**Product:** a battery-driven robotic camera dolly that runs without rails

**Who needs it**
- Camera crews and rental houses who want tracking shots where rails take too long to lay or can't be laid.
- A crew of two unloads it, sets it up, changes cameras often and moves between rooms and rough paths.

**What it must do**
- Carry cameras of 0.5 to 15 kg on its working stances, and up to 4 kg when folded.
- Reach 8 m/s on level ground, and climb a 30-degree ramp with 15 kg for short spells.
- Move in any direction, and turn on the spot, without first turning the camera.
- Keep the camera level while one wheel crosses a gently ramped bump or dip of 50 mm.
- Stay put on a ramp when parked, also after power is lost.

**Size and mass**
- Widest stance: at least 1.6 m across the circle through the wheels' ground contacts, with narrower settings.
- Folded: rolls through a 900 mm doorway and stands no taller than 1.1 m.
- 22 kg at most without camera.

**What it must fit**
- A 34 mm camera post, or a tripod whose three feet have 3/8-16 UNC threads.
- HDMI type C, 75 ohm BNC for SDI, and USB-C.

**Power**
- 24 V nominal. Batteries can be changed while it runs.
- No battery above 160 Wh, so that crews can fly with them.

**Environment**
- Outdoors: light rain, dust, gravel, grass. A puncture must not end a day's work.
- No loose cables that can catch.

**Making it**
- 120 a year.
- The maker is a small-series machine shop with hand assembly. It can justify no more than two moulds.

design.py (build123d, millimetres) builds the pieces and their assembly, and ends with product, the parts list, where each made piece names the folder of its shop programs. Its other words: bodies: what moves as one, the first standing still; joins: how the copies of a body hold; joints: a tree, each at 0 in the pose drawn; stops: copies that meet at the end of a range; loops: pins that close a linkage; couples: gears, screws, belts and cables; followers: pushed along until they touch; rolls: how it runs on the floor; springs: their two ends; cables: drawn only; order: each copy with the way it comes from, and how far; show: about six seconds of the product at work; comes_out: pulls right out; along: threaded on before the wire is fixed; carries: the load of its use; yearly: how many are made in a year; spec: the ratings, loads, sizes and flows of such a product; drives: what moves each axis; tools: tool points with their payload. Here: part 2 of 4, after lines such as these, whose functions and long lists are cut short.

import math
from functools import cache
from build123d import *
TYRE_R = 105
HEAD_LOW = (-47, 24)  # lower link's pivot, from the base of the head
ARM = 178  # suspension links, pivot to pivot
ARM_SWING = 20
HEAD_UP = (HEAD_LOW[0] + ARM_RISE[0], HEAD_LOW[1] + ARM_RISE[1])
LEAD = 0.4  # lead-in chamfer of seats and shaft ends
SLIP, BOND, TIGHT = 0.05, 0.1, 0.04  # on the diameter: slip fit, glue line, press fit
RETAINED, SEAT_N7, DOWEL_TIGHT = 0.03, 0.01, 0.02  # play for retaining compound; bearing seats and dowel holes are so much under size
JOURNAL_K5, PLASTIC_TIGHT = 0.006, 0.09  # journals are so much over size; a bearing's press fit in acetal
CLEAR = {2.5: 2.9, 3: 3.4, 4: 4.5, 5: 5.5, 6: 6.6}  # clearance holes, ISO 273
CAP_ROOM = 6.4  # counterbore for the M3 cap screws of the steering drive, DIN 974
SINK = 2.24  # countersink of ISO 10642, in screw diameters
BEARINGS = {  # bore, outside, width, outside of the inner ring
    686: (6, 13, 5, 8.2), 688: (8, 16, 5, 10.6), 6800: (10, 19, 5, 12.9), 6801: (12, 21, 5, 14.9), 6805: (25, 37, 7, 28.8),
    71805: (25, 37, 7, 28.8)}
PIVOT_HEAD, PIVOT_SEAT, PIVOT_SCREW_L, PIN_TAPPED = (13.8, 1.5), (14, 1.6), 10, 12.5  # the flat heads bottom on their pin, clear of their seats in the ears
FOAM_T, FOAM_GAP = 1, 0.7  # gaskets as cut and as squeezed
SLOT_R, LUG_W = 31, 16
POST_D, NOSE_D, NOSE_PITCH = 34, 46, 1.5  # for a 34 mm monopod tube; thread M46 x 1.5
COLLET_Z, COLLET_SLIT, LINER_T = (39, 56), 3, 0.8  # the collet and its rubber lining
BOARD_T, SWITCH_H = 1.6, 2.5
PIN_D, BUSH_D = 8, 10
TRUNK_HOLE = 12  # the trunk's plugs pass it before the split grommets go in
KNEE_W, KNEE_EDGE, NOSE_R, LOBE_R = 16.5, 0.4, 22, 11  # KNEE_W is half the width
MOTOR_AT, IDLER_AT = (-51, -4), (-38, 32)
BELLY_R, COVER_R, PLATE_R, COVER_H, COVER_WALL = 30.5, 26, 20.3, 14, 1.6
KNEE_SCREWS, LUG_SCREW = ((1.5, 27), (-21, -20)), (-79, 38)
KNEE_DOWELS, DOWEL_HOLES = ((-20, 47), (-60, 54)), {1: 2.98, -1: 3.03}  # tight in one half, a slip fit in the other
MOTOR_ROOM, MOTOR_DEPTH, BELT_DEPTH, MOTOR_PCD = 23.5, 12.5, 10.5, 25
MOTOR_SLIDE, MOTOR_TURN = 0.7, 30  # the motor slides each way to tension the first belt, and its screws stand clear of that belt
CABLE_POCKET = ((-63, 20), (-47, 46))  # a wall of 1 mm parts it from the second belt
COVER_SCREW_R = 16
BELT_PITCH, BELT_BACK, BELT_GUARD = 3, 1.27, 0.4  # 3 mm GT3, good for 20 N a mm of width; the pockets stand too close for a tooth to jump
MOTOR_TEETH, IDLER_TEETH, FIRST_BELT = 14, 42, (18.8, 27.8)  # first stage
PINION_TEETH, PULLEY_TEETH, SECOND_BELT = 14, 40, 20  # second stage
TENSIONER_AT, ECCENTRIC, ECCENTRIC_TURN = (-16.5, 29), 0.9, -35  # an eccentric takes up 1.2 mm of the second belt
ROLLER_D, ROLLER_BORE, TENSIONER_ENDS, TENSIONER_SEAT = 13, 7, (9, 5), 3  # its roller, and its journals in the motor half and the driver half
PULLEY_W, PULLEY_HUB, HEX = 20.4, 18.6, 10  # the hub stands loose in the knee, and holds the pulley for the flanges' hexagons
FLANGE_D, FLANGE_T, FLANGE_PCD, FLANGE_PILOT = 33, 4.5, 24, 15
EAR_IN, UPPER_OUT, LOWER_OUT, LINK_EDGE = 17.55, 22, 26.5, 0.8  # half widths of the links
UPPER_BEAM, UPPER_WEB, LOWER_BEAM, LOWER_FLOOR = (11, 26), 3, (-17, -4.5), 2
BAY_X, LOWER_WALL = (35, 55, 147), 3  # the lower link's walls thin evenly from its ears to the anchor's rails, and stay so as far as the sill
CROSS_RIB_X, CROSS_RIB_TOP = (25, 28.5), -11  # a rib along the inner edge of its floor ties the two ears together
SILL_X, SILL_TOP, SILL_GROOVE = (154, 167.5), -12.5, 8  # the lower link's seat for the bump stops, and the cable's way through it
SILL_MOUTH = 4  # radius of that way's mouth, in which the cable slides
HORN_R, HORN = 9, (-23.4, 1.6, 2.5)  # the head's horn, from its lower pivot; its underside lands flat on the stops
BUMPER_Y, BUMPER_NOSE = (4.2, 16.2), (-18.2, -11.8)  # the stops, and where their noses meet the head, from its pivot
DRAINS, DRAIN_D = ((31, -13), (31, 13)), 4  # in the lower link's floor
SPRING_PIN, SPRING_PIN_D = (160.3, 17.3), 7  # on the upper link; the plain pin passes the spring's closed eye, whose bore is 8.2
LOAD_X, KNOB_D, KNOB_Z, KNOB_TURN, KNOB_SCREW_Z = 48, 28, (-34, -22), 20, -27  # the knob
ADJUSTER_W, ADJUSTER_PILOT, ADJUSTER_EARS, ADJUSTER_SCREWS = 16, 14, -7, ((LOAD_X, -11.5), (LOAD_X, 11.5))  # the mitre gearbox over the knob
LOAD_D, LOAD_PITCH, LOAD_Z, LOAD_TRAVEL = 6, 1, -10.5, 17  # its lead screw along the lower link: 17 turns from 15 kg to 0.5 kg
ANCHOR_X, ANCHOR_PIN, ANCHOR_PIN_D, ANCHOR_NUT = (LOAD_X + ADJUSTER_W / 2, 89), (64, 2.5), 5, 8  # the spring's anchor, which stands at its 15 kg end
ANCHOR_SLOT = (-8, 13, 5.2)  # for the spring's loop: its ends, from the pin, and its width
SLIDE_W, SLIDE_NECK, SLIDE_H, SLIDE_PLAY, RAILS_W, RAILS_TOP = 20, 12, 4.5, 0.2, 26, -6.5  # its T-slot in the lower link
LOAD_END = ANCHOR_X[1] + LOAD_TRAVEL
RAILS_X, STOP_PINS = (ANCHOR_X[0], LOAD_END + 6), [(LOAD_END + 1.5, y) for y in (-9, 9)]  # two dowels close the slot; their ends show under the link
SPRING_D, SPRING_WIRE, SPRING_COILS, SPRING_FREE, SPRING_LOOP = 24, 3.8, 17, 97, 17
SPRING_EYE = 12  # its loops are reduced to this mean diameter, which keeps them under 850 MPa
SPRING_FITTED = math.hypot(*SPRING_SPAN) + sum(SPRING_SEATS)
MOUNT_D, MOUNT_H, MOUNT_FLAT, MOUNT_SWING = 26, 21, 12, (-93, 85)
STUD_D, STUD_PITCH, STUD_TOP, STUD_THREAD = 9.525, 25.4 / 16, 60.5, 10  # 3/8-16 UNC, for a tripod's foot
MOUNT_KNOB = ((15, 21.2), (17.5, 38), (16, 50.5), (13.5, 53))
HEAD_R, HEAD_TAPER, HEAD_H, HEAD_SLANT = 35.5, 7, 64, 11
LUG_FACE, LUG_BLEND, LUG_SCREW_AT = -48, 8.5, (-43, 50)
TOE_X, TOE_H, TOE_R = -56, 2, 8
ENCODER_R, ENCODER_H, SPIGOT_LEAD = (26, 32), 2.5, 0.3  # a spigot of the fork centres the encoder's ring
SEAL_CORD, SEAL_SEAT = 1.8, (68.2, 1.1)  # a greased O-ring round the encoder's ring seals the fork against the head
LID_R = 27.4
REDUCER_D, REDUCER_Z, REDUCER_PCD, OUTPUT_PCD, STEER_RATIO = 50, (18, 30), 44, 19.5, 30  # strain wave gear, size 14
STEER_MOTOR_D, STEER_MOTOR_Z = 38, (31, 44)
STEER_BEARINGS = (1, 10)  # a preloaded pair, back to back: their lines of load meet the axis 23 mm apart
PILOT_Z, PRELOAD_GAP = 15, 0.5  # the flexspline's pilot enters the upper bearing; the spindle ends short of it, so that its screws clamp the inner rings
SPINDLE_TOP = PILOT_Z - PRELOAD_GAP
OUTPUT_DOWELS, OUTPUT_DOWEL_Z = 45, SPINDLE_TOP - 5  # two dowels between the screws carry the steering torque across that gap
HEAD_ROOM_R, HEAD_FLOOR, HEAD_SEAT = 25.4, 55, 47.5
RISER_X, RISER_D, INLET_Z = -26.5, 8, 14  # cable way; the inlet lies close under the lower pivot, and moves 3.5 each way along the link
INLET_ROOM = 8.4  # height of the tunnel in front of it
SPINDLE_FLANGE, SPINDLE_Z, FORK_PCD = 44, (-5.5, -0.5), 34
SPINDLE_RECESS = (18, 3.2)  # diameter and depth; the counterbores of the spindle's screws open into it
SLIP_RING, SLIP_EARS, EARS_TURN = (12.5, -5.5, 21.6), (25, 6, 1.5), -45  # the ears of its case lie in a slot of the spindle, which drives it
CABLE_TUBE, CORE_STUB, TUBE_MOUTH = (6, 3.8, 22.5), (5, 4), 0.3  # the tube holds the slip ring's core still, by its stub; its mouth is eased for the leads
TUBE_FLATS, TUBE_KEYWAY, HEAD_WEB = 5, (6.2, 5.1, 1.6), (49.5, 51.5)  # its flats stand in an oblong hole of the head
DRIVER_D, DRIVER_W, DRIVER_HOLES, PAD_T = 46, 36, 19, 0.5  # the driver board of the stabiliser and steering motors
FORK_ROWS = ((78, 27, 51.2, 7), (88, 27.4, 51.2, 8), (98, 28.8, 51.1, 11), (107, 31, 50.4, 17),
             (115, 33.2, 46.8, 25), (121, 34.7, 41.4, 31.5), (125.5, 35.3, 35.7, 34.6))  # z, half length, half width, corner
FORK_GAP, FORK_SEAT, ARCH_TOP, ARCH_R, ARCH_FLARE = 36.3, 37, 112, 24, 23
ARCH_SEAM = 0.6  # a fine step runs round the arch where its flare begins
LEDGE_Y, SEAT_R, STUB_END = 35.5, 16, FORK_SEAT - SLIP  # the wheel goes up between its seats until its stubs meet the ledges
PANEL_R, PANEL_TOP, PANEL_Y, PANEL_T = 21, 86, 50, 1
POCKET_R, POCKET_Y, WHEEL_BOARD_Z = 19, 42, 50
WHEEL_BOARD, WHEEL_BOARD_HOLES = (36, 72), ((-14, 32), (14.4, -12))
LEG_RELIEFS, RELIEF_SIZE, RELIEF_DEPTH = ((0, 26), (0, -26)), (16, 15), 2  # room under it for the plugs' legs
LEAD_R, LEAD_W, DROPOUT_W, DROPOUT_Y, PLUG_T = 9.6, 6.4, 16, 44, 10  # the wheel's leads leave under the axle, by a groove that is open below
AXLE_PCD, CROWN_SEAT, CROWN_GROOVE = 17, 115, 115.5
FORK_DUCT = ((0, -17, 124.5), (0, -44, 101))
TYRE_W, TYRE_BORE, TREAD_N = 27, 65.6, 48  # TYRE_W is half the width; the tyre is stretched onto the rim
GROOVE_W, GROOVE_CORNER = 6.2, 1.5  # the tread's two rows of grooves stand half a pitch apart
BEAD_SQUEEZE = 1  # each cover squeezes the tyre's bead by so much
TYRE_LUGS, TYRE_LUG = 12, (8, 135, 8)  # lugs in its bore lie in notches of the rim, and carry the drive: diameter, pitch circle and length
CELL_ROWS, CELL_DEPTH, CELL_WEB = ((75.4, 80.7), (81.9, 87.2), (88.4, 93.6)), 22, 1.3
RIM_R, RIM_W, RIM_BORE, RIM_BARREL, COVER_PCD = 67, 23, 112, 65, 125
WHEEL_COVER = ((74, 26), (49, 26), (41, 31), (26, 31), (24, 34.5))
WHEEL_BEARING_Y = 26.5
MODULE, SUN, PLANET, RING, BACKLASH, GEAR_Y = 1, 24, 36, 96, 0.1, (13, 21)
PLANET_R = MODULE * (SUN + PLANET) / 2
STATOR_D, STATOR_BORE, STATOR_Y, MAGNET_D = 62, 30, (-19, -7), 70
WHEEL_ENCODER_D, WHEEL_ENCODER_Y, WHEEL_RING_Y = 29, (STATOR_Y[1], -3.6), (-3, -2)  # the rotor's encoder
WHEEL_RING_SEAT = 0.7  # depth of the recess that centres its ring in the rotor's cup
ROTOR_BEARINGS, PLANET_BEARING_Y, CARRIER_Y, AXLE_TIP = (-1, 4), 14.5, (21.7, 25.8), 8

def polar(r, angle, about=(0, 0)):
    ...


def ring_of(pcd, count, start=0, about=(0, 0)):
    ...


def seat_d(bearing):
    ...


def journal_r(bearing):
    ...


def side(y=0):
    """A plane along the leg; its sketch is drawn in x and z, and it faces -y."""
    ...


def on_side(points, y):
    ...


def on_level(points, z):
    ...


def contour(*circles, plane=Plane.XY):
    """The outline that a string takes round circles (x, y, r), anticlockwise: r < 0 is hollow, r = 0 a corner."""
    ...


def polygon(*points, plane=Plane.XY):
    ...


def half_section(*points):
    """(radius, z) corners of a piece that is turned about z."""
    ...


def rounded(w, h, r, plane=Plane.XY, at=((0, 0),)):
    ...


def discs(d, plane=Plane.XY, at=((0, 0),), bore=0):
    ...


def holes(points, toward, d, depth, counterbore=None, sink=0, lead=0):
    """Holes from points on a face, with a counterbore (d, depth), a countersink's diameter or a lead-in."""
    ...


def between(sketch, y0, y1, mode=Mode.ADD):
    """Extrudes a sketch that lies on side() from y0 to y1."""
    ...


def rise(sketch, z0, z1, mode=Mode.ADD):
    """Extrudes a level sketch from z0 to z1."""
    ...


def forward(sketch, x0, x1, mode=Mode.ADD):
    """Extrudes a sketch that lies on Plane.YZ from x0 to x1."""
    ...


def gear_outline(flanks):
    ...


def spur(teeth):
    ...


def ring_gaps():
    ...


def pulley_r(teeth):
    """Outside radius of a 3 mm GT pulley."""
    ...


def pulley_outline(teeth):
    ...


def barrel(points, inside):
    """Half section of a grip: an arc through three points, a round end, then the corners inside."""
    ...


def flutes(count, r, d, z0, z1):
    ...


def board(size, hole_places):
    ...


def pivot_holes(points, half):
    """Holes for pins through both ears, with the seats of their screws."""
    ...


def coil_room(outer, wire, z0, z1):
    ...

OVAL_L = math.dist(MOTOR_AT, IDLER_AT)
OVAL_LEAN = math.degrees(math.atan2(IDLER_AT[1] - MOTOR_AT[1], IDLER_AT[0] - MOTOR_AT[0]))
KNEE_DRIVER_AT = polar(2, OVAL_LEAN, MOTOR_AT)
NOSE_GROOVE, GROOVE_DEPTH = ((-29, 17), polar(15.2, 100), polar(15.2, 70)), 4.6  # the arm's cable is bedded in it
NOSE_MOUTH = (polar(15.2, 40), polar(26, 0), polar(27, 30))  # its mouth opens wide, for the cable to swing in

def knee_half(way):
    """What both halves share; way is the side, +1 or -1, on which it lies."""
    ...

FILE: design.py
@cache
def make_knee_driver_half():
    with BuildPart() as half:
        knee_half(-1)
        holes(on_side(KNEE_SCREWS, -KNEE_W), (0, 1, 0), 3, KNEE_W, (6, 7))
        holes(on_side([LUG_SCREW], 0), (0, -1, 0), 3, KNEE_W)
        holes(on_side(ring_of(2 * COVER_SCREW_R, 2, OVAL_LEAN + 90, IDLER_AT), -KNEE_W), (0, 1, 0), 3, KNEE_W)
        holes(on_side(ring_of(2 * DRIVER_HOLES, 2, OVAL_LEAN, KNEE_DRIVER_AT), -KNEE_W), (0, 1, 0), 2.5, KNEE_W)
        holes(on_side([CABLE_POCKET[1]], -KNEE_W), (0, 1, 0), TRUNK_HOLE, KNEE_W)
        holes(on_side([TENSIONER_AT], -BELT_DEPTH), (0, -1, 0), TENSIONER_ENDS[1], KNEE_W - BELT_DEPTH, lead=LEAD)
        for a, b in zip(NOSE_GROOVE, NOSE_GROOVE[1:]):
            between(contour((*a, 2.6), (*b, 2.6), plane=side()), -KNEE_W, GROOVE_DEPTH - KNEE_W, Mode.SUBTRACT)
        between(contour(*[(*at, 2.6) for at in (NOSE_GROOVE[-1], *NOSE_MOUTH)], plane=side()), -KNEE_W, GROOVE_DEPTH - KNEE_W, Mode.SUBTRACT)
    return half.part


def oval(r, z=0):
    return contour((0, 0, r), (OVAL_L, 0, r), plane=Plane.XY.offset(z))


@cache
def make_knee_cover():
    bosses, wall = [(0, COVER_SCREW_R), (0, -COVER_SCREW_R)], COVER_WALL
    with BuildPart() as cover:
        loft([oval(COVER_R, FOAM_GAP), oval(COVER_R, 3), oval(PLATE_R + 2.2, COVER_H - 0.4), oval(PLATE_R + 1, COVER_H + 0.8)], ruled=True)
        loft([oval(COVER_R - wall), oval(COVER_R - wall, 3), oval(PLATE_R + 0.9, COVER_H - wall)], ruled=True, mode=Mode.SUBTRACT)
        rise(oval(PLATE_R + 0.25), COVER_H, COVER_H + 1, Mode.SUBTRACT)
        rise(discs(8.6, at=bosses), 0, COVER_H - 1)
        holes(on_level(bosses, COVER_H), (0, 0, -1), CLEAR[3], COVER_H, (6, COVER_H - 6.3))
    return cover.part


@cache
def make_cover_gasket():
    with BuildPart() as gasket:
        extrude(oval(COVER_R) - oval(COVER_R - COVER_WALL), amount=FOAM_T)
    return gasket.part


@cache
def make_cover_plate():
    with BuildPart() as plate:
        extrude(oval(PLATE_R), amount=1)
    return plate.part


@cache
def make_pinion_shaft():
    half, r, end = PULLEY_W / 2, (BEARINGS[686][0] - RETAINED) / 2, FIRST_BELT[1] + 0.5
    back = -BELT_DEPTH - BEARINGS[686][2]
    with BuildPart() as shaft:
        rise(pulley_outline(PINION_TEETH), -half, half)
        revolve(half_section((0, back), (r - LEAD, back), (r, back + LEAD), (r, -BELT_DEPTH), (4, -BELT_DEPTH), (4, BELT_DEPTH),
                             (r, BELT_DEPTH), (r, end - LEAD), (r - LEAD, end), (0, end)), Axis.Z)
        rise(rounded(2, 8, 0, at=[(r + 0.5, 0)]), FIRST_BELT[0] - 0.5, end, Mode.SUBTRACT)  # flat for the pulley
    return shaft.part


@cache
def make_tensioner_shaft():
    """z is the roller's axis. A screwdriver turns it by its slot, and a screw in the other end locks it."""
    r, (large, small), journals = (ROLLER_BORE - 0.1) / 2, TENSIONER_ENDS, [(-ECCENTRIC, 0)]
    top, end = BELT_DEPTH + TENSIONER_SEAT, 0.5 - KNEE_W
    with BuildPart() as shaft:
        rise(discs(2 * r), 0.2 - BELT_DEPTH, BELT_DEPTH)
        rise(discs(large - SLIP, at=journals), BELT_DEPTH, top)
        rise(discs(small - SLIP, at=journals), end, 0.2 - BELT_DEPTH)
        rise(rounded(large, 1.6, 0, at=journals), end, end + 1.5, Mode.SUBTRACT)
        holes(on_level(journals, top), (0, 0, -1), 3, 7.5)
    return shaft.part


@cache
def make_tensioner_roller():
    r, bore, half = ROLLER_D / 2, ROLLER_BORE / 2, PULLEY_W / 2
    with BuildPart() as roller:
        revolve(half_section((bore, -half), (r - LEAD, -half), (r, LEAD - half), (r, half - LEAD), (r - LEAD, half), (bore, half)), Axis.Z)
    return roller.part


def hexagon(across):
    with BuildSketch() as sketch:
        RegularPolygon(across / 2, 6, major_radius=False)
    return sketch.sketch


@cache
def make_arm_pulley():
    hub, r = KNEE_W - BEARINGS[6801][2] - 0.4, PULLEY_HUB / 2
    with BuildPart() as pulley:
        rise(pulley_outline(PULLEY_TEETH), -PULLEY_W / 2, PULLEY_W / 2)
        revolve(half_section((0, -hub), (r - LEAD, -hub), (r, LEAD - hub), (r, hub - LEAD), (r - LEAD, hub), (0, hub)), Axis.Z)
        for way in (1, -1):
            holes([(0, 0, way * hub)], (0, 0, -way), HEX - 0.5, hub, sink=HEX + 2)
        rise(hexagon(HEX), -hub, hub, Mode.SUBTRACT)
    return pulley.part


@cache
def make_drive_flange():
    """Flange, journal and hexagon in one; z is the distance from the middle of the knee. It slides out by hand.

    The two flanges are turned against each other in their screws' play before these are tightened, which takes the lash out of the hexagons."""
    r, top, journal, pilot = FLANGE_D / 2, LOWER_OUT + FLANGE_T, (BEARINGS[6801][0] - 0.01) / 2, (FLANGE_PILOT - 0.03) / 2
    hex_top, tip, corner = KNEE_W - BEARINGS[6801][2] - 0.2, 0.5, journal - 0.3
    with BuildPart() as flange:
        revolve(half_section((0, tip), (corner - 1.4, tip), (corner, tip + 1.4), (corner, hex_top), (journal, hex_top + 0.3), (journal, KNEE_W), (pilot - LEAD, KNEE_W),
                             (pilot, KNEE_W + LEAD), (pilot, LOWER_OUT), (r, LOWER_OUT), (r, LOWER_OUT + 1.6), (8, top), (0, top)), Axis.Z)
        rise(discs(FLANGE_PILOT) - hexagon(HEX - SLIP), tip, hex_top, Mode.SUBTRACT)
        holes(on_level(ring_of(FLANGE_PCD, 3, 60), top), (0, 0, -1), CLEAR[3], FLANGE_T, (6, 3))
    return flange.part


def link_blank(outline, half):
    between(outline, -half, half)
    chamfer([e for k in (0, -1) for e in faces().sort_by(Axis.Y)[k].edges()], LINK_EDGE)


@cache
def make_upper_link():
    low, top = UPPER_BEAM
    with BuildPart() as link:
        link_blank(contour((0, 0, LOBE_R), (28, low - 5.5, -5.5), (ARM - 28, low - 5.5, -5.5), (ARM, 0, LOBE_R), (ARM - 14.5, top - 7, 7),
                           (14.5, top - 7, 7), plane=side()), UPPER_OUT)
        rise(rounded(ARM + 40, 2 * EAR_IN, 0, at=[(ARM / 2, 0)]), -20, top - UPPER_WEB, Mode.SUBTRACT)
        rise(rounded(60, 2 * EAR_IN, 10, at=[(-12, 0), (ARM + 14, 0)]), 0, top, Mode.SUBTRACT)
        rise(rounded(50, 7, 3.4, at=[(ARM - 11, 0)]), 0, top, Mode.SUBTRACT)  # room for the spring's eye
        pivot_holes([(0, 0), (ARM, 0)], UPPER_OUT)
        for way in (1, -1):
            holes(on_side([SPRING_PIN], way * UPPER_OUT), (0, -way, 0), CLEAR[3], 6, sink=3 * SINK)
    return link.part


@cache
def make_lower_link():
    low, top = LOWER_BEAM
    floor, corner = low + LOWER_FLOOR, 6.5
    bay = [(BAY_X[0], EAR_IN, 0), *[(x, LOWER_OUT - LOWER_WALL - corner, corner) for x in (BAY_X[1], BAY_X[2] - corner)]]
    with BuildPart() as link:
        link_blank(contour((0, 0, -low), (163, low + 8, 8), (ARM, 0, 12.5), (148, top + 8, -8), (41, top + 8, -8), (16.5, 10, 7), plane=side()), LOWER_OUT)
        rise(rounded(ARM + 60, 2 * EAR_IN, 0, at=[(ARM / 2, 0)]), floor, 20, Mode.SUBTRACT)
        rise(contour(*[(x, -y, r) for x, y, r in bay], *reversed(bay)), floor, 20, Mode.SUBTRACT)
        rib = rounded(24, 2 * EAR_IN, 0, at=[(CROSS_RIB_X[1] - 6, 0)]) - rounded(20, 2 * EAR_IN, 5.2, at=[(CROSS_RIB_X[1] + 10, 0)])
        rise(rib, floor, CROSS_RIB_TOP)
        sill = rounded(24, 2 * EAR_IN, 0, at=[(SILL_X[0] + 6, 0)]) - rounded(20, 2 * EAR_IN, 5.2, at=[(SILL_X[0] - 10, 0)])
        mouth = rounded(2 * SILL_MOUTH, SILL_GROOVE + 2 * SILL_MOUTH, 0, at=[(SILL_X[0], 0)])
        mouth -= discs(2 * SILL_MOUTH, at=[(SILL_X[0] + SILL_MOUTH, way * (SILL_GROOVE / 2 + SILL_MOUTH)) for way in (1, -1)])
        rise(sill - rounded(2 * ARM, SILL_GROOVE, 0) - mouth, floor, SILL_TOP)
        rise(rounded(60, 2 * EAR_IN, corner, at=[(CROSS_RIB_X[0] - 30, 0)]), low, 20, Mode.SUBTRACT)
        rise(rounded(60, 2 * EAR_IN, 2, at=[(SILL_X[1] + 30, 0)]), low, 20, Mode.SUBTRACT)
        length, middle = RAILS_X[1] - RAILS_X[0], [(sum(RAILS_X) / 2, 0)]
        rise(rounded(length, RAILS_W, 0, at=middle) - rounded(length, SLIDE_NECK, 0, at=middle), floor, RAILS_TOP)
        rise(rounded(length, SLIDE_W, 0, at=middle), floor, floor + SLIDE_H, Mode.SUBTRACT)
        holes(on_level(STOP_PINS, RAILS_TOP), (0, 0, -1), DOWEL_HOLES[1], RAILS_TOP - low)
        holes([(LOAD_X, 0, floor)], (0, 0, -1), ADJUSTER_PILOT + BOND, LOWER_FLOOR, lead=LEAD)
        holes(on_level(ADJUSTER_SCREWS, low), (0, 0, 1), CLEAR[3], LOWER_FLOOR, sink=3 * SINK)
        holes(on_level(DRAINS, low), (0, 0, 1), DRAIN_D, LOWER_FLOOR)
        pivot_holes([(ARM, 0)], LOWER_OUT)
        for way in (1, -1):
            holes([(0, way * LOWER_OUT, 0)], (0, -way, 0), FLANGE_PILOT, 12, lead=LEAD)
            holes(on_side(ring_of(FLANGE_PCD, 3, 60), way * LOWER_OUT), (0, -way, 0), 3, LOWER_OUT - EAR_IN)
    return link.part


def swung(x, z):
    """Where a point of the head, given from its lower pivot, lies on the lower link at full bump."""
    return polar(math.hypot(x, z), math.degrees(math.atan2(z, x)) - ARM_SWING, (ARM, 0))


@cache
def make_bump_stop():
    """The horn of the head lands on its back at full droop, and the head's face meets its nose at full bump."""
    face, start = LUG_FACE - HEAD_LOW[0], SILL_X[0] + 0.5
    low, tip = (swung(face, z) for z in BUMPER_NOSE)
    with BuildPart() as stop:
        extrude(polygon((start, SILL_TOP), (SILL_X[1] + 0.1, SILL_TOP), (SILL_X[1] + 0.1, low[1]), low, tip, (tip[0] - 1.8, -HORN_R), (start, -HORN_R)),
                amount=BUMPER_Y[1] - BUMPER_Y[0], dir=(0, 0, 1))
    return stop.part


@cache
def make_arm_spring():
    """Set for under 5 kg, it closes in the last degrees of droop, and its closed loops then slide on their pins."""
    loop, coil = SPRING_EYE / 2, (SPRING_D - SPRING_WIRE) / 2
    with BuildPart() as spring:
        coil_room(SPRING_D, SPRING_WIRE, SPRING_LOOP, SPRING_FITTED - SPRING_LOOP)
        with Locations((0, 0, loop), (0, 0, SPRING_FITTED - loop)):
            Torus(loop, SPRING_WIRE / 2, rotation=(90, 0, 0))
        for end, way in ((0, 1), (SPRING_FITTED, -1)):  # from each loop to the last coil
            start, stop = Vector(0, 0, end + way * SPRING_EYE), Vector(0, way * coil, end + way * (SPRING_LOOP + SPRING_WIRE / 2))
            extrude(discs(SPRING_WIRE - 0.1, Plane(start, z_dir=stop - start)), amount=(stop - start).length)
        rise(discs(SPRING_D), 0, SPRING_FITTED, Mode.INTERSECT)
    return spring.part


@cache
def make_spring_anchor():
    """A T-nut on the load screw, with two cheeks for the spring's pin."""
    (x0, x1), (x, z), floor, cheek = ANCHOR_X, ANCHOR_PIN, LOWER_BEAM[0] + LOWER_FLOOR, 5.5
    low, stem, top = floor + SLIDE_PLAY / 2, SLIDE_NECK / 2 - SLIDE_PLAY, RAILS_TOP + 1
    with BuildPart() as anchor:
        between(contour((x0, low, 0), (x1, low, 0), (x1, top, 0), (x + 12, top + 3.2, -3.2), (x, z, cheek), (x0, top, 0), plane=side()), -stem, stem)
        rise(rounded(x1 - x0, SLIDE_W - 2 * SLIDE_PLAY, 0, at=[((x0 + x1) / 2, 0)]), low, floor + SLIDE_H - SLIDE_PLAY)
        rise(contour(*[(x + end, 0, ANCHOR_SLOT[2] / 2) for end in ANCHOR_SLOT[:2]]), LOAD_Z + 1.5, z + cheek, Mode.SUBTRACT)
        holes([(x0, 0, LOAD_Z)], (1, 0, 0), LOAD_D + 0.4, x1 - x0 - ANCHOR_NUT)
        holes([(x1, 0, LOAD_Z)], (-1, 0, 0), LOAD_D, ANCHOR_NUT)
        holes([(x, stem, z)], (0, -1, 0), ANCHOR_PIN_D - DOWEL_TIGHT, 2 * stem)
    return anchor.part


@cache
def make_load_knob():
    (z0, z1), r, neck = KNOB_Z, KNOB_D / 2, LOWER_BEAM[0] - 0.4
    with BuildPart() as knob:
        revolve(half_section((0, z0), (r - 4, z0), (r, z0 + 2), (r, z1 - 1), (r - 1, z1), (8, z1), (8, neck), (0, neck)), Axis.Z)
        rise(discs(24, at=ring_of(KNOB_D + 19, 4)), z0, z1, Mode.SUBTRACT)
        holes([(0, 0, neck)], (0, 0, -1), LOAD_D + 0.1, neck - z0 - 2.5)
        holes([(r, 0, KNOB_SCREW_Z)], (-1, 0, 0), 4, r)
    return knob.part


@cache
def make_mount_clevis():
    r = MOUNT_D / 2
    with BuildPart() as mount:
        revolve(half_section((7.25, -10), (r, -10), (r, MOUNT_H - 0.5), (r - 0.5, MOUNT_H), (4.8, MOUNT_H), (4.8, 16), (7.25, 16)), Axis.Z)
        between(contour((0, 0, 10), (r + 1, 9, 0), (r + 1, MOUNT_H, 0), (-r - 1, MOUNT_H, 0), (-r - 1, 9, 0), plane=side()), -r, r, Mode.INTERSECT)
        rise(rounded(40, LUG_W, 0), -10, 12, Mode.SUBTRACT)
        for way in (1, -1):
            holes([(0, way * r, 0)], (0, -way, 0), CLEAR[5], r, (11, r - MOUNT_FLAT))
    return mount.part


@cache
def make_mount_stud():
    r = STUD_D / 2
    with BuildPart() as stud:
        revolve(half_section((0, 13), (7, 13), (7, 15.9), (r, 15.9), (r, STUD_TOP - 1), (r - 1, STUD_TOP), (0, STUD_TOP)), Axis.Z)
    return stud.part


@cache
def make_mount_knob():
    bore, z0, z1 = STUD_D / 2 + BOND, MOUNT_KNOB[0][1], MOUNT_KNOB[3][1]
    with BuildPart() as knob:
        revolve(barrel(MOUNT_KNOB, [(bore, z1), (bore, z0)]), Axis.Z)
        flutes(12, MOUNT_KNOB[1][0] + 1, 4, z0, z1)
    return knob.part


# ---- Steering head. Its origin is the middle of its base.
HEAD_TOP = Plane((0, 0, HEAD_H), x_dir=(math.cos(math.radians(HEAD_SLANT)), 0, -math.sin(math.radians(HEAD_SLANT))),
                 z_dir=(math.sin(math.radians(HEAD_SLANT)), 0, math.cos(math.radians(HEAD_SLANT))))
HEAD_SCREWS = ring_of(REDUCER_PCD, 4, 45)
DRIVER_SCREWS = ring_of(2 * DRIVER_HOLES, 2, 90)


def head_r(z):
    return HEAD_R - z * math.tan(math.radians(HEAD_TAPER))


def head_section(z):
    """The cone with its lug, blended into it."""
    r, y = head_r(z), KNEE_W + LUG_BLEND
    x = -math.sqrt((r + LUG_BLEND) ** 2 - y ** 2)
    meet = (x * r / (r + LUG_BLEND), y * r / (r + LUG_BLEND))
    with BuildSketch(Plane.XY.offset(z)) as section:
        with BuildLine():
            ThreePointArc((meet[0], -meet[1]), (r, 0), meet)
            for way in (1, -1):
                TangentArc((x, way * KNEE_W), (meet[0], way * meet[1]), tangent=(1, 0))
            Polyline((x, KNEE_W), (-70, KNEE_W), (-70, -KNEE_W), (x, -KNEE_W))
        make_face()
    return section.sketch


@cache
def make_steering_head():
    rim = lambda x: HEAD_H - x * math.tan(math.radians(HEAD_SLANT))
    up = (0, 0, 1)
    with BuildPart() as head:
        loft([head_section(z) for z in range(0, 81, 20)])
        between(contour((TOE_X, 0, 0), (40, 0, 0), (40, rim(40), 0), (-27, rim(-27), 0), (*HEAD_UP, LOBE_R), (LUG_FACE - 4, 52, -4), (LUG_FACE - 4, 36.2, -4),
                        (*HEAD_LOW, HORN_R), (LUG_FACE - 3.2, 12.5, -3.2), (LUG_FACE - 3.2, TOE_H + 3.2, -3.2), (TOE_X, TOE_H, 0), plane=side()), -40, 40, Mode.INTERSECT)
        rise(rounded(2 * TOE_R, 2 * KNEE_W, 0, at=[(TOE_X, 0)]) - rounded(4 * TOE_R, 2 * KNEE_W, TOE_R, at=[(TOE_X + 2 * TOE_R, 0)]), 0, TOE_H + 3.2, Mode.SUBTRACT)
        between(contour((*HEAD_LOW, HORN_R), (HEAD_LOW[0] + HORN[0], HEAD_LOW[1] + HORN[1], HORN[2]), plane=side()), -KNEE_W, KNEE_W)
        rise(rounded(30, SILL_GROOVE, 0, at=[(HEAD_LOW[0] - HORN_R - 15.5, 0)]), 0, HEAD_LOW[1] + HORN_R, Mode.SUBTRACT)  # the horn is forked round the cable
        forward(rounded(SILL_GROOVE, INLET_ROOM, 3.2, Plane.YZ, [(0, INLET_Z)]), LUG_FACE - 15, LUG_FACE, Mode.SUBTRACT)
        holes([(0, 0, 0)], up, 2 * ENCODER_R[1] + BOND, ENCODER_H)
        holes([(0, 0, ENCODER_H)], up, REDUCER_D, REDUCER_Z[1] - ENCODER_H, lead=LEAD)
        holes([(0, 0, REDUCER_Z[1])], up, STEER_MOTOR_D + SLIP, STEER_MOTOR_Z[1] - REDUCER_Z[1], lead=LEAD)
        holes([(0, 0, STEER_MOTOR_Z[1])], up, BEARINGS[6800][1] + RETAINED, BEARINGS[6800][2], lead=LEAD)
        holes([(0, 0, STEER_MOTOR_Z[1])], up, 15, HEAD_WEB[0] - STEER_MOTOR_Z[1])
        rise(rounded(*TUBE_KEYWAY), *HEAD_WEB, Mode.SUBTRACT)
        rise(discs(2 * HEAD_ROOM_R), HEAD_FLOOR, 80, Mode.SUBTRACT)
        rise(contour((0, 0, 3.6), (3.6 - HEAD_ROOM_R, 0, 3.6)), HEAD_WEB[1], HEAD_FLOOR, Mode.SUBTRACT)
        holes([(RISER_X, 0, 0)], up, RISER_D, HEAD_FLOOR + 5)
        holes([(-14.5, 0, HEAD_FLOOR)], (0, 0, -1), 4.5, 12)  # the motor's leads
        holes([(LUG_FACE, 0, INLET_Z)], (1, 0, 0), 6, RISER_X - LUG_FACE)
        holes(on_level(HEAD_SCREWS, HEAD_FLOOR), (0, 0, -1), CLEAR[3], HEAD_FLOOR - REDUCER_Z[1], (CAP_ROOM, HEAD_FLOOR - HEAD_SEAT))
        holes(on_level(DRIVER_SCREWS, HEAD_FLOOR), (0, 0, -1), 2.5, 7)
        for way in (1, -1):
            holes(on_side([HEAD_LOW, HEAD_UP], way * KNEE_W), (0, -way, 0), BUSH_D, KNEE_W, lead=LEAD)
            holes(on_side([LUG_SCREW_AT], way * KNEE_W), (0, -way, 0), 3, 10, sink=3 * SINK)
    return head.part


@cache
def make_head_lid():
    board_top = HEAD_FLOOR + PAD_T + BOARD_T
    with BuildPart() as lid:
        rise(discs(2 * HEAD_ROOM_R - 0.6, bore=2 * HEAD_ROOM_R - 3), 50, 80)  # skirt
        extrude(discs(70, HEAD_TOP.offset(-1.5)), amount=2.3, mode=Mode.INTERSECT)
        extrude(discs(2 * LID_R, HEAD_TOP.offset(FOAM_GAP)), amount=1.3)
        extrude(discs(2 * HEAD_ROOM_R - 1.4, HEAD_TOP.offset(FOAM_GAP)), amount=-1)
        rise(discs(5.6, at=DRIVER_SCREWS), board_top, HEAD_H)
        rise(discs(8.7, at=DRIVER_SCREWS), board_top + 4, HEAD_H + 0.7)
        holes(on_level(DRIVER_SCREWS, HEAD_H + 4), (0, 0, -1), CLEAR[2.5], 12, (6.3, HEAD_H + 4 - board_top - 5))
    return lid.part


@cache
def make_lid_gasket():
    with BuildPart() as gasket:
        extrude(discs(2 * LID_R, bore=2 * HEAD_ROOM_R + 0.8), amount=FOAM_T)
    return gasket.part


@cache
def make_bearing_carrier():
    r, seat, (low, high), width = (REDUCER_D - 0.03) / 2, seat_d(71805) / 2, STEER_BEARINGS, BEARINGS[71805][2]
    top = REDUCER_Z[0]
    with BuildPart() as carrier:
        revolve(half_section((seat + LEAD, low), (r, low), (r, top - LEAD), (r - LEAD, top), (seat + LEAD, top), (seat, top - LEAD), (seat, high),
                             (seat - 1.5, high), (seat - 1.5, low + width), (seat, low + width), (seat, low + LEAD)), Axis.Z)
        holes(on_level(HEAD_SCREWS, top), (0, 0, -1), 3, 8)
    return carrier.part


def slip_ring_ears(play=0):
    length, width, _ = SLIP_EARS
    return contour(*[(*at, (width + play) / 2) for at in ring_of(length - width, 2, EARS_TURN)])

@cache
def make_spindle():
    r, journal, (z0, z1), top = (SPINDLE_FLANGE - SLIP) / 2, journal_r(71805), SPINDLE_Z, SPINDLE_TOP
    bore = (SLIP_RING[0] + SLIP) / 2
    with BuildPart() as spindle:
        revolve(half_section((bore, z0), (r - LEAD, z0), (r, z0 + LEAD), (r, z1), (14.25, z1), (14.25, STEER_BEARINGS[0]), (journal, STEER_BEARINGS[0]),
                             (journal, top - LEAD), (journal - LEAD, top), (bore, top)), Axis.Z)
        holes(on_level(ring_of(FORK_PCD, 4, 45), z0), (0, 0, 1), 4, z1 - z0)
        holes(on_level(ring_of(OUTPUT_PCD, 4), z0), (0, 0, 1), CLEAR[3], top - z0, (CAP_ROOM, SPINDLE_RECESS[1]))
        holes([(0, 0, z0)], (0, 0, 1), *SPINDLE_RECESS)
        holes(on_level(ring_of(OUTPUT_PCD, 2, OUTPUT_DOWELS), top), (0, 0, -1), 3 - DOWEL_TIGHT, top - OUTPUT_DOWEL_Z + 0.6)
        rise(slip_ring_ears(BOND), z0, z0 + SLIP_EARS[2] + 0.1, Mode.SUBTRACT)
    return spindle.part


@cache
def make_rotor_shaft():
    z0, z1, r, journal = REDUCER_Z[1] - 5.5, STEER_MOTOR_Z[1] + BEARINGS[6800][2], BEARINGS[6800][0] / 2, (BEARINGS[6800][0] - RETAINED) / 2
    with BuildPart() as shaft:
        revolve(half_section((3.5, z0), (r - LEAD, z0), (r, z0 + LEAD), (r, REDUCER_Z[1]), (6, REDUCER_Z[1]), (6, STEER_MOTOR_Z[1]),
                             (journal, STEER_MOTOR_Z[1]), (journal, z1 - LEAD), (journal - LEAD, z1), (3.5, z1)), Axis.Z)
        rise(rounded(2, 10, 0, at=[(r + 0.5, 0)]), z0, REDUCER_Z[1] - 0.5, Mode.SUBTRACT)  # flat for the wave generator
    return shaft.part


@cache
def make_cable_tube():
    (outside, bore, foot), (stub, stub_l), (under, top) = CABLE_TUBE, CORE_STUB, HEAD_WEB
    with BuildPart() as tube:
        rise(discs(outside), foot, top)
        holes([(0, 0, top)], (0, 0, -1), bore, top - foot, lead=TUBE_MOUTH)
        holes([(0, 0, foot)], (0, 0, 1), stub, stub_l + 0.5)
        rise(rounded(outside, 2, 0, at=[(0, way * (TUBE_FLATS / 2 + 1)) for way in (1, -1)]), under - 0.3, top, Mode.SUBTRACT)
    return tube.part


def driver_outline():
    return discs(DRIVER_D) & rounded(DRIVER_W, DRIVER_D + 2, 0)


@cache
def make_driver_board():
    with BuildPart() as pcb:
        extrude(driver_outline(), amount=BOARD_T)
        holes(on_level(DRIVER_SCREWS, BOARD_T), (0, 0, -1), 2.7, BOARD_T)
    return pcb.part


@cache
def make_thermal_pad():
    with BuildPart() as pad:
        extrude(driver_outline(), amount=PAD_T)
        holes(on_level(DRIVER_SCREWS, PAD_T), (0, 0, -1), 3, PAD_T)
    return pad.part


# ---- Fork. Its origin is the middle of the axle.
AXLE_SCREWS = ring_of(AXLE_PCD, 3, 90)
STUB_R = BEARINGS[6805][0] / 2
FORK_TOP = FORK_ROWS[-1][0]


def fork_section(z, a, b, r, ridge):
    """A rounded oblong whose short sides rise to the parting line by ridge."""
    return contour((a - r, r - b, r), (a - r, b - r, r), (0, b + ridge, 0), (r - a, b - r, r), (r - a, r - b, r), (0, -b - ridge, 0), plane=Plane.XY.offset(z)) \
        if ridge else rounded(2 * a, 2 * b, r, Plane.XY.offset(z))


def arch_section(x, step=0):
    """The opening for the wheel: drafted from the middle, and flared toward both mouths."""
    flare, more = max(0, abs(x) - ARCH_FLARE), 0.025 * abs(x) + step
    half, top, r = FORK_GAP + more + 0.9 * flare, ARCH_TOP + more + 0.45 * flare, ARCH_R + step + 0.7 * flare
    return contour((-half, -40, 0), (half, -40, 0), (half - r, top - r, r), (r - half, top - r, r), plane=Plane.YZ.offset(x))


def fork_body(draft=0.0):
    """The fork as it is cast; draft is what the pattern's outer faces lean by."""
    rows = [(z, a, b, r, draft * (a - r)) for z, a, b, r in FORK_ROWS]
    with BuildPart() as fork:
        loft([fork_section(*row) for row in rows])
        arm = fork_section(0, *rows[0][1:])
        extrude(arm, amount=rows[0][0], dir=(0, 0, 1))
        revolve(arm & rounded(40, 120, 0, at=[(20, 0)]), Axis.Y, 180)
        loft([arch_section(x) for x in (-ARCH_FLARE, 0, ARCH_FLARE)], ruled=True, mode=Mode.SUBTRACT)
        for way in (1, -1):
            loft([arch_section(way * ARCH_FLARE, ARCH_SEAM), arch_section(way * 40)], ruled=True, mode=Mode.SUBTRACT)
    return fork.part


def panel_outline(r, plane=Plane.XY):
    return contour((0, 0, r), (0, PANEL_TOP, r), plane=plane)


@cache
def make_fork():
    duct, spigot, floor = Vector(FORK_DUCT[1]) - Vector(FORK_DUCT[0]), ENCODER_R[0] - SLIP / 2, FORK_TOP - SEAL_SEAT[1]
    with BuildPart() as fork:
        add(fork_body())
        for way in (1, -1):
            between(discs(2 * SEAT_R, side()), way * LEDGE_Y, way * POCKET_Y)
            between(panel_outline(PANEL_R + 0.2, side()), way * PANEL_Y, way * 55, Mode.SUBTRACT)
            between(panel_outline(POCKET_R, side()), way * POCKET_Y, way * 55, Mode.SUBTRACT)
            holes(on_side(AXLE_SCREWS, way * POCKET_Y), (0, -way, 0), CLEAR[4], 8, sink=4 * SINK)
        rise(rounded(2 * SEAT_R + 12, 2 * FORK_SEAT, 8.2), -2 * SEAT_R, STUB_R, Mode.SUBTRACT)
        for width, top in ((DROPOUT_W, -STUB_R), (LEAD_W, LEAD_W / 2 - LEAD_R - 0.4)):
            rise(rounded(width, 20, 3.1, at=[(0, 10 - DROPOUT_Y)]), -2 * SEAT_R, top, Mode.SUBTRACT)
        on_board = lambda points: [(x, WHEEL_BOARD_Z + z) for x, z in points]
        holes(on_side(on_board(WHEEL_BOARD_HOLES), -POCKET_Y), (0, 1, 0), 2.5, 8)
        between(rounded(*RELIEF_SIZE, 3.2, side(), on_board(LEG_RELIEFS)), -POCKET_Y, RELIEF_DEPTH - POCKET_Y, Mode.SUBTRACT)
        revolve(half_section((spigot, floor), (SEAL_SEAT[0] / 2, floor), (SEAL_SEAT[0] / 2, FORK_TOP), (spigot - SPIGOT_LEAD, FORK_TOP), (spigot, FORK_TOP - SPIGOT_LEAD)),
                Axis.Z, mode=Mode.SUBTRACT)
        holes([(0, 0, FORK_TOP)], (0, 0, -1), SPINDLE_FLANGE, SPINDLE_Z[1] - SPINDLE_Z[0], lead=LEAD)
        rise(contour((0, 0, 3.3), (0, -21, 3.3)), CROWN_GROOVE, FORK_TOP, Mode.SUBTRACT)
        holes([Vector(FORK_DUCT[0]) - duct * 0.1], duct, 6, duct.length * 1.15)
        holes(on_level(ring_of(FORK_PCD, 4, 45), CROWN_SEAT - 8), (0, 0, 1), CLEAR[4], 20, (12, 8))
    return fork.part


@cache
def make_fork_panel():
    with BuildPart() as panel:
        extrude(panel_outline(PANEL_R), amount=PANEL_T)
    return panel.part


@cache
def make_dropout_plug():
    """Self-adhesive, and pushed into the leads' groove once the wheel is in."""
    depth = DROPOUT_Y - FORK_GAP + 0.3
    with BuildPart() as plug:
        extrude(rounded(DROPOUT_W + 1, depth, 3.1, at=[(0, -FORK_GAP - depth / 2)]), amount=PLUG_T)
    return plug.part


@cache
def make_wheel_board():
    with BuildPart() as pcb:
        board(WHEEL_BOARD, WHEEL_BOARD_HOLES)
    return pcb.part


@cache
def make_wheel_pad():
    with BuildPart() as pad:
        extrude(rounded(*WHEEL_BOARD, 3) - rounded(*RELIEF_SIZE, 3.2, at=LEG_RELIEFS), amount=PAD_T)
        holes(on_level(WHEEL_BOARD_HOLES, PAD_T), (0, 0, -1), 3, PAD_T)
    return pad.part


# ---- Wheel. Its pieces stand about z, with the motor below and the gears above; +y points to the ground.
WHEEL_AXLE_SCREWS = ring_of(AXLE_PCD, 3, -90)
COVER_SCREWS = ring_of(COVER_PCD, 6, 90)
RIM_NOTCHES = ring_of(TYRE_LUG[1], TYRE_LUGS, 180 / TYRE_LUGS)


def tyre_cells():
    """Three rows of cells; those of the outer row stand in pairs."""
    step = 360 / TREAD_N
    web = lambda r, width=CELL_WEB: math.degrees(width / 2 / r)
    cells = []
    for row, (r0, r1) in enumerate(CELL_ROWS):
        for k in range(TREAD_N):
            a, b = step * (k + (row == 0) / 2), step * (k + 1 + (row == 0) / 2)
            wide = [(2.6, 4.6) if row == 2 and k % 2 == end else (CELL_WEB, CELL_WEB) for end in (0, 1)]
            corners = [polar(r0, a + web(r0, wide[0][0])), polar(r1, a + web(r1, wide[0][1])), polar(r1, b - web(r1, wide[1][1])), polar(r0, b - web(r0, wide[1][0]))]
            cells.append(Face(Wire.make_polygon(corners)))
    return Sketch(cells)


@cache
def make_tyre():
    bead, w, shoulder = WHEEL_COVER[0][0] + 0.2, RIM_W + BEAD_SQUEEZE, (94.8, TYRE_W)
    with BuildPart() as tyre:
        with BuildSketch(Plane.XZ):
            with BuildLine():
                ThreePointArc((shoulder[0], -TYRE_W), (TYRE_R, 0), shoulder)
                Polyline(shoulder, (bead, TYRE_W), (bead, w), (TYRE_BORE, w), (TYRE_BORE, -w), (bead, -w), (bead, -TYRE_W), (shoulder[0], -TYRE_W))
            make_face()
        revolve(axis=Axis.Z)
        rise(discs(TYRE_LUG[0] + TIGHT, at=RIM_NOTCHES), RIM_W - TYRE_LUG[2], RIM_W)
        with BuildSketch(Plane.XZ, mode=Mode.PRIVATE) as groove:
            with BuildLine():
                ThreePointArc((101.8, 5.5), (99.6, 16), (94.3, 27.5))
                Polyline((94.3, 27.5), (110, 27.5), (110, 5.5), (101.8, 5.5))
            make_face()
        with BuildPart(mode=Mode.PRIVATE) as cutter:
            extrude(groove.sketch, amount=GROOVE_W / 2, both=True)
            fillet(cutter.edges().filter_by(Axis.X).group_by(Axis.Z)[0], GROOVE_CORNER)
        grooves = [Rot(0, 0, 360 * (k + row / 2) / TREAD_N) * Rot(180 * row, 0, 0) * cutter.part for k in range(TREAD_N) for row in (0, 1)]
        cells = [Solid.extrude(cell.moved(Pos(0, 0, z)), (0, 0, CELL_DEPTH + 1)) for cell in tyre_cells().faces() for z in (TYRE_W - CELL_DEPTH, -TYRE_W - 1)]
        add(grooves + cells, mode=Mode.SUBTRACT)
    return tyre.part


@cache
def make_rim():
    bore, w = RIM_BORE / 2, RIM_W
    with BuildPart() as rim:
        revolve(half_section((bore + LEAD, -w), (RIM_R - 1, -w), (RIM_R, 1 - w), (RIM_R, w - 1), (RIM_R - 1, w), (bore + LEAD, w), (bore, w - LEAD),
                             (bore, GEAR_Y[0]), (bore - 2, GEAR_Y[0]), (bore - 2, GEAR_Y[0] - 2), (RIM_BARREL, GEAR_Y[0] - 2), (RIM_BARREL, 8 - w),
                             (bore, 8 - w), (bore, LEAD - w)), Axis.Z)
        holes(on_level(COVER_SCREWS, w), (0, 0, -1), 4, 2 * w)
        rise(discs(TYRE_LUG[0], at=RIM_NOTCHES), w - TYRE_LUG[2], w, Mode.SUBTRACT)
    return rim.part


@cache
def make_wheel_cover():
    seat, spigot, y = seat_d(6805) / 2, (RIM_BORE - SLIP) / 2, WHEEL_BEARING_Y
    (r, face), top = WHEEL_COVER[0], WHEEL_COVER[-1][1]
    with BuildPart() as cover:
        revolve(half_section((r, RIM_W), (r, face - 0.5), (r - 0.5, face), *WHEEL_COVER[1:], (seat - 2, top), (seat - 2, y + 7), (seat, y + 7),
                             (seat, y + LEAD), (seat + LEAD, y), (43, y), (48, RIM_W + 0.4), (spigot - 2.5, RIM_W + 0.4), (spigot - 2.5, GEAR_Y[1] + 0.2),
                             (spigot - LEAD, GEAR_Y[1] + 0.2), (spigot, GEAR_Y[1] + 0.2 + LEAD), (spigot, RIM_W)), Axis.Z)
        holes(on_level(COVER_SCREWS, face), (0, 0, -1), CLEAR[4], 3, sink=4 * SINK)
    return cover.part


def lead_slot():
    """The way of the leads under the bearing."""
    return contour((0, LEAD_R, LEAD_W / 2), (0, 20, LEAD_W / 2))


@cache
def make_stator_carrier():
    stub, y, core = journal_r(6805), -WHEEL_BEARING_Y, (STATOR_BORE - SLIP) / 2
    nose = ROTOR_BEARINGS[0]
    with BuildPart() as carrier:
        revolve(half_section((0, -STUB_END), (stub - LEAD, -STUB_END), (stub, LEAD - STUB_END), (stub, y), (14.25, y), (14.25, y + 2), (17, y + 2),
                             (17, STATOR_Y[0]), (core, STATOR_Y[0]), (core, STATOR_Y[1] - LEAD), (core - LEAD, STATOR_Y[1]), (7, STATOR_Y[1]), (7, nose), (0, nose)), Axis.Z)
        holes([(0, 0, nose)], (0, 0, -1), AXLE_TIP, 14, lead=LEAD)
        holes(on_level(WHEEL_AXLE_SCREWS, -STUB_END), (0, 0, 1), 4, 13.5)
        rise(lead_slot(), -STUB_END, STATOR_Y[0] - 1.5, Mode.SUBTRACT)
        holes([(0, LEAD_R, STATOR_Y[1])], (0, 0, -1), 3, 14)  # for the encoder's lead
    return carrier.part


@cache
def make_planet_carrier():
    stub, y, (z0, z1) = journal_r(6805), WHEEL_BEARING_Y, CARRIER_Y
    with BuildPart() as carrier:
        revolve(half_section((0, z0), (PLANET_R + 7, z0), (PLANET_R + 7, z1), (14.25, z1), (14.25, y), (stub, y), (stub, STUB_END - LEAD),
                             (stub - LEAD, STUB_END), (0, STUB_END)), Axis.Z)
        holes([(0, 0, z0)], (0, 0, 1), AXLE_TIP, STUB_END - z0, lead=LEAD)
        holes(on_level(ring_of(2 * PLANET_R, 3), z0), (0, 0, 1), PIN_D, z1 - z0)
        holes(on_level(ring_of(52, 3, 60), z0), (0, 0, 1), 16, z1 - z0)
        holes(on_level(WHEEL_AXLE_SCREWS, STUB_END), (0, 0, -1), 4, STUB_END - z0)
    return carrier.part


@cache
def make_axle():
    fast, loose, journal = (AXLE_TIP + TIGHT) / 2, (AXLE_TIP - 0.03) / 2, journal_r(6801)
    z0, z1, z2 = ROTOR_BEARINGS[0], ROTOR_BEARINGS[1] + BEARINGS[6801][2], CARRIER_Y[0] - 0.2
    with BuildPart() as axle:
        revolve(half_section((0, z0 - 11), (fast - LEAD, z0 - 11), (fast, z0 - 11 + LEAD), (fast, z0), (journal - LEAD, z0), (journal, z0 + LEAD), (journal, z1),
                             (7, z1), (7, z2), (loose, z2), (loose, z2 + 10 - LEAD), (loose - LEAD, z2 + 10), (0, z2 + 10)), Axis.Z)
    return axle.part


@cache
def make_rotor_cup():
    ring, seat, z0, top = (MAGNET_D + BOND) / 2, seat_d(6801) / 2, ROTOR_BEARINGS[0], GEAR_Y[0] - 0.3
    mouth, ledge, back = STATOR_Y[0] - 1, STATOR_Y[1] + 1, WHEEL_RING_Y[1]
    pilot, floor = (WHEEL_ENCODER_D + SLIP) / 2, back - WHEEL_RING_SEAT
    with BuildPart() as cup:
        revolve(half_section((ring + LEAD, mouth), (ring + 2, mouth), (ring + 2, floor + 2.5), (seat + 3.5, floor + 2.5), (seat + 3.5, top), (seat + LEAD, top),
                             (seat, top - LEAD), (seat, z0), (seat - 1.5, z0), (seat - 1.5, back), (pilot, back), (pilot, floor + SPIGOT_LEAD), (pilot + SPIGOT_LEAD, floor),
                             (ring - 1.5, floor), (ring - 1.5, ledge), (ring, ledge), (ring, mouth + LEAD)), Axis.Z)
    return cup.part


@cache
def make_sun_gear():
    spigot, z0, z1 = (BEARINGS[6801][1] + TIGHT) / 2, ROTOR_BEARINGS[1] + BEARINGS[6801][2] + 0.1, GEAR_Y[0] - 0.3
    with BuildPart() as sun:
        rise(spur(SUN), z1, GEAR_Y[1] + 0.2)
        revolve(half_section((0, z0), (spigot - LEAD, z0), (spigot, z0 + LEAD), (spigot, z1), (0, z1)), Axis.Z)
        holes([(0, 0, z0)], (0, 0, 1), 15.5, 20)
    return sun.part


@cache
def make_planet_gear():
    with BuildPart() as planet:
        rise(spur(PLANET), *GEAR_Y)
        holes([(0, 0, GEAR_Y[0])], (0, 0, 1), BEARINGS[688][1] - PLASTIC_TIGHT, PLANET_BEARING_Y + BEARINGS[688][2] - GEAR_Y[0], lead=LEAD)
        holes([(0, 0, GEAR_Y[0])], (0, 0, 1), 14, 10)  # the shoulder is shut in between bearing and carrier
    return planet.part


@cache
def make_ring_gear():
    r, (z0, z1) = (RIM_BORE + 2 * TIGHT) / 2, GEAR_Y
    with BuildPart() as ring:
        revolve(half_section((0, z0), (r - LEAD, z0), (r, z0 + LEAD), (r, z1), (0, z1)), Axis.Z)
        rise(gear_outline(ring_gaps()).rotate(Axis.Z, 180 / RING), z0, z1, Mode.SUBTRACT)
    return ring.part


@cache
def make_planet_pin():
    r, fast, z0, z1 = journal_r(688), (PIN_D + TIGHT) / 2, PLANET_BEARING_Y, CARRIER_Y[1]
    with BuildPart() as pin:
        revolve(half_section((0, z0), (r - LEAD, z0), (r, z0 + LEAD), (r, z0 + 5), (5, z0 + 5), (5, CARRIER_Y[0]), (fast, CARRIER_Y[0]),
                             (fast, z1 - LEAD), (fast - LEAD, z1), (0, z1)), Axis.Z)
    return pin.part


# ---- Bought parts
def hex_socket(across, top, depth):
    rise(hexagon(across), top - depth, top, Mode.SUBTRACT)


@cache
def make_screw(name):
    standard, size = name.split()
    d, length = map(float, size.lstrip("M").split("x"))
    r, tip = d / 2, [(0, -length), (0.38 * d, -length), (d / 2, 0.12 * d - length)]
    with BuildPart() as screw:
        if standard == "ISO4762":
            head = {2.5: 4.5, 3: 5.5, 4: 7, 6: 10}[d] / 2
            revolve(half_section(*tip, (r, 0), (head, 0), (head, 0.9 * d), (head - 0.09 * d, d), (0, d)), Axis.Z)
            hex_socket({2.5: 2, 3: 2.5, 4: 3, 6: 5}[d], d, 0.55 * d)
        elif standard == "ISO10642":
            revolve(half_section(*tip, (r, -0.62 * d), (SINK * r, 0), (0, 0)), Axis.Z)
            hex_socket({3: 2, 4: 2.5, 5: 3}[d], 0, 0.44 * d)
        elif standard == "ISO4026":
            revolve(half_section(*tip, (r, 0), (0, 0)), Axis.Z)
            hex_socket(d / 2, 0, 0.6 * d)
        elif standard == "ISO7380":
            revolve(half_section(*tip, (r, 0), (0.95 * d, 0), (0.95 * d, 0.08 * d), (0.72 * d, 0.36 * d), (0.38 * d, 0.55 * d), (0, 0.55 * d)), Axis.Z)
            hex_socket({3: 2, 5: 3}[d], 0.55 * d, 0.33 * d)
        else:
            revolve(half_section((0, -length), (0.2, -length), (r, 0.8 * d - length), (r, 0), (0.95 * d, 0), (0.95 * d, 0.48 * d), (0.63 * d, 0.83 * d), (0, 0.83 * d)), Axis.Z)
    return screw.part


@cache
def make_pivot_screw():
    r, (d, h) = 2.5, PIVOT_HEAD
    with BuildPart() as screw:
        revolve(half_section((0, -PIVOT_SCREW_L), (r - 0.6, -PIVOT_SCREW_L), (r, 0.6 - PIVOT_SCREW_L), (r, 0), (d / 2, 0), (d / 2, h - 0.3), (d / 2 - 0.3, h), (0, h)), Axis.Z)
        hex_socket(3, h, 2.2)
    return screw.part


@cache
def make_o_ring(bore, cord):
    with BuildPart() as ring:
        Torus((bore + cord) / 2, cord / 2)
    return ring.part


@cache
def make_collet_liner():
    bore = POST_D + BOND
    with BuildPart() as liner:
        rise(discs(bore + 2 * LINER_T, bore=bore) - rounded(10, COLLET_SLIT, 0, at=[(bore / 2, 0)]), COLLET_Z[0], COLLET_Z[1] - 1)
    return liner.part


@cache
def make_lead_seal():
    with BuildPart() as seal:
        rise((lead_slot() & discs(2 * STUB_R)) - discs(5, at=[(0, LEAD_R)]), -WHEEL_BEARING_Y - BEARINGS[6805][2], -WHEEL_BEARING_Y)
    return seal.part


@cache
def make_sleeve(outside, bore, z0, z1):
    with BuildPart() as sleeve:
        rise(discs(outside, bore=bore), z0, z1)
    return sleeve.part


def bearing_ring(seat, race, width):
    edge = math.copysign(0.3, race - seat)
    with BuildPart() as ring:
        revolve(half_section((race, 0), (seat + edge, 0), (seat, 0.3), (seat, width - 0.3), (seat + edge, width), (race, width)), Axis.Z)
    return ring.part


@cache
def make_inner_ring(size):
    bore, _, width, land = BEARINGS[size]
    return bearing_ring(bore / 2, land / 2, width)


@cache
def make_outer_ring(size):
    _, outside, width, land = BEARINGS[size]
    return bearing_ring(outside / 2, land / 2 + 0.02, width)


@cache
def make_leg_bush():
    with BuildPart() as bush:
        rise(discs(BUSH_D + TIGHT, bore=PIN_D), -6.5, 0)
        rise(discs(15, bore=PIN_D), 0, 1)
    return bush.part


@cache
def make_adjuster_case():
    low = LOWER_BEAM[0]
    floor, middle = low + LOWER_FLOOR, [(LOAD_X, 0)]
    with BuildPart() as case:
        rise(rounded(ADJUSTER_W, ADJUSTER_W, 1.5, at=middle), floor, -2.5)
        rise(contour(*[(*at, 3.5) for at in ADJUSTER_SCREWS]), floor, ADJUSTER_EARS)
        rise(discs(ADJUSTER_PILOT, at=middle), low, floor)
        rise(discs(9, at=middle), -2.5, 6)
        holes([(LOAD_X, 0, low)], (0, 0, 1), LOAD_D + SLIP, 3)
        holes([(ANCHOR_X[0], 0, LOAD_Z)], (-1, 0, 0), LOAD_D + SLIP, ADJUSTER_W / 2 - 1)
        holes(on_level(ADJUSTER_SCREWS, floor), (0, 0, 1), 3, ADJUSTER_EARS - floor)
    return case.part


@cache
def make_adjuster_shaft():
    foot = KNOB_Z[0] + 3
    with BuildPart() as shaft:
        rise(discs(LOAD_D, at=[(LOAD_X, 0)]), foot, LOWER_BEAM[0] + 3)
        rise(Pos(LOAD_X, 0) * Rot(0, 0, KNOB_TURN) * rounded(2, LOAD_D, 0, at=[(LOAD_D / 2 + 0.5, 0)]), foot, KNOB_Z[1], Mode.SUBTRACT)  # flat for the set screw
    return shaft.part


@cache
def make_load_screw():
    """z runs along the lower link, from the drive axis."""
    r, start = LOAD_D / 2, LOAD_X + 1
    with BuildPart() as screw:
        revolve(half_section((0, start), (r, start), (r, LOAD_END - 0.6), (r - 0.6, LOAD_END), (0, LOAD_END)), Axis.Z)
    return screw.part


def wound_stator(outside, bore, z0, z1, teeth, overhang, inner):
    """A lamination stack with a coil on each tooth; inner says that the air gap is at its bore."""
    depth = (outside - bore) / 2
    r = bore / 2 + depth * (0.42 if inner else 0.6)
    rise(discs(outside, bore=bore), z0, z1)
    with BuildSketch() as coils:
        with PolarLocations(r, teeth):
            RectangleRounded(depth * 0.55, (r - depth * 0.28) * math.tau / teeth * 0.85, 0.8)
    rise(coils.sketch, z0 - overhang, z1 + overhang)


@cache
def make_wheel_stator():
    with BuildPart() as stator:
        wound_stator(STATOR_D, STATOR_BORE, *STATOR_Y, 18, 3.5, False)
    return stator.part


@cache
def make_steering_stator():
    with BuildPart() as stator:
        wound_stator(STEER_MOTOR_D, 23, STEER_MOTOR_Z[0] + 2, STEER_MOTOR_Z[1] - 2, 12, 1.8, True)
        rise(discs(STEER_MOTOR_D, bore=STEER_MOTOR_D - 3), *STEER_MOTOR_Z)
    return stator.part


@cache
def make_stabiliser_stator():
    with BuildPart() as stator:
        wound_stator(37, 12, -7.5, 6.5, 12, 1.2, False)
        rise(discs(43, bore=5.2), MOTOR_DEPTH - 4, MOTOR_DEPTH)
        rise(discs(12, bore=5.2), -8.5, MOTOR_DEPTH + 2)
        holes(on_level(ring_of(MOTOR_PCD, 4, -MOTOR_TURN), MOTOR_DEPTH), (0, 0, -1), 3, 4)
    return stator.part


@cache
def make_stabiliser_rotor():
    end = FIRST_BELT[1] + 0.7
    with BuildPart() as rotor:
        revolve(half_section((0, -11.5), (21.5, -11.5), (22.5, -10.5), (22.5, 7.9), (19, 7.9), (19, -9.5), (6, -9.5), (6, -8.6), (2.5, -8.6), (2.5, end), (0, end)), Axis.Z)
        rise(rounded(2, 6, 0, at=[(3, 0)]), FIRST_BELT[0] - 1, end, Mode.SUBTRACT)
    return rotor.part


@cache
def make_bought_pulley(teeth, bore, flange):
    z0, z1 = FIRST_BELT[0] - 0.5, FIRST_BELT[1] + 0.5
    with BuildPart() as pulley:
        rise(pulley_outline(teeth), z0, z1)
        if flange:
            for z in (z0 - 0.5, z1 - 0.3):
                rise(discs(flange), z, z + 0.6)
        rise(discs(bore) - rounded(2, 8, 0, at=[(bore / 2 + 0.5, 0)]), z0 - 1, z1 + 1, Mode.SUBTRACT)
    return pulley.part


@cache
def make_belt(a, b, teeth, y0, y1, roller=None):
    with BuildPart() as belt:
        for more, mode in ((BELT_BACK, Mode.ADD), (0, Mode.SUBTRACT)):
            wheels = [(*at, pulley_r(n) + more) for at, n in zip((a, b), teeth)]
            between(contour(*wheels, *[(*roller, more - BELT_BACK - ROLLER_D / 2)] if roller else [], plane=side()), y0, y1, mode)
    return belt.part


@cache
def make_circular_spline():
    with BuildPart() as spline:
        rise(discs(REDUCER_D - 0.02, bore=37), *REDUCER_Z)
        holes(on_level(HEAD_SCREWS, REDUCER_Z[1]), (0, 0, -1), CLEAR[3], 20)
    return spline.part


@cache
def make_flexspline():
    z0, top, pilot, room = STEER_BEARINGS[1] + BEARINGS[71805][2], REDUCER_Z[1] - 0.5, (BEARINGS[71805][0] - 0.01) / 2, SLIP_RING[2] + 0.2
    with BuildPart() as cup:
        revolve(half_section((6.5, PILOT_Z), (pilot - LEAD, PILOT_Z), (pilot, PILOT_Z + LEAD), (pilot, z0), (14.25, z0), (14.25, z0 + 2), (18.3, z0 + 2), (18.3, top),
                             (17.7, top), (17.7, z0 + 2.6), (12.5, z0 + 2.6), (12.5, z0 + 7), (4, z0 + 7), (4, room), (6.5, room)), Axis.Z)
        holes(on_level(ring_of(OUTPUT_PCD, 4), PILOT_Z), (0, 0, 1), 3, 9)
        holes(on_level(ring_of(OUTPUT_PCD, 2, OUTPUT_DOWELS), PILOT_Z), (0, 0, 1), DOWEL_HOLES[-1], 6)
    return cup.part
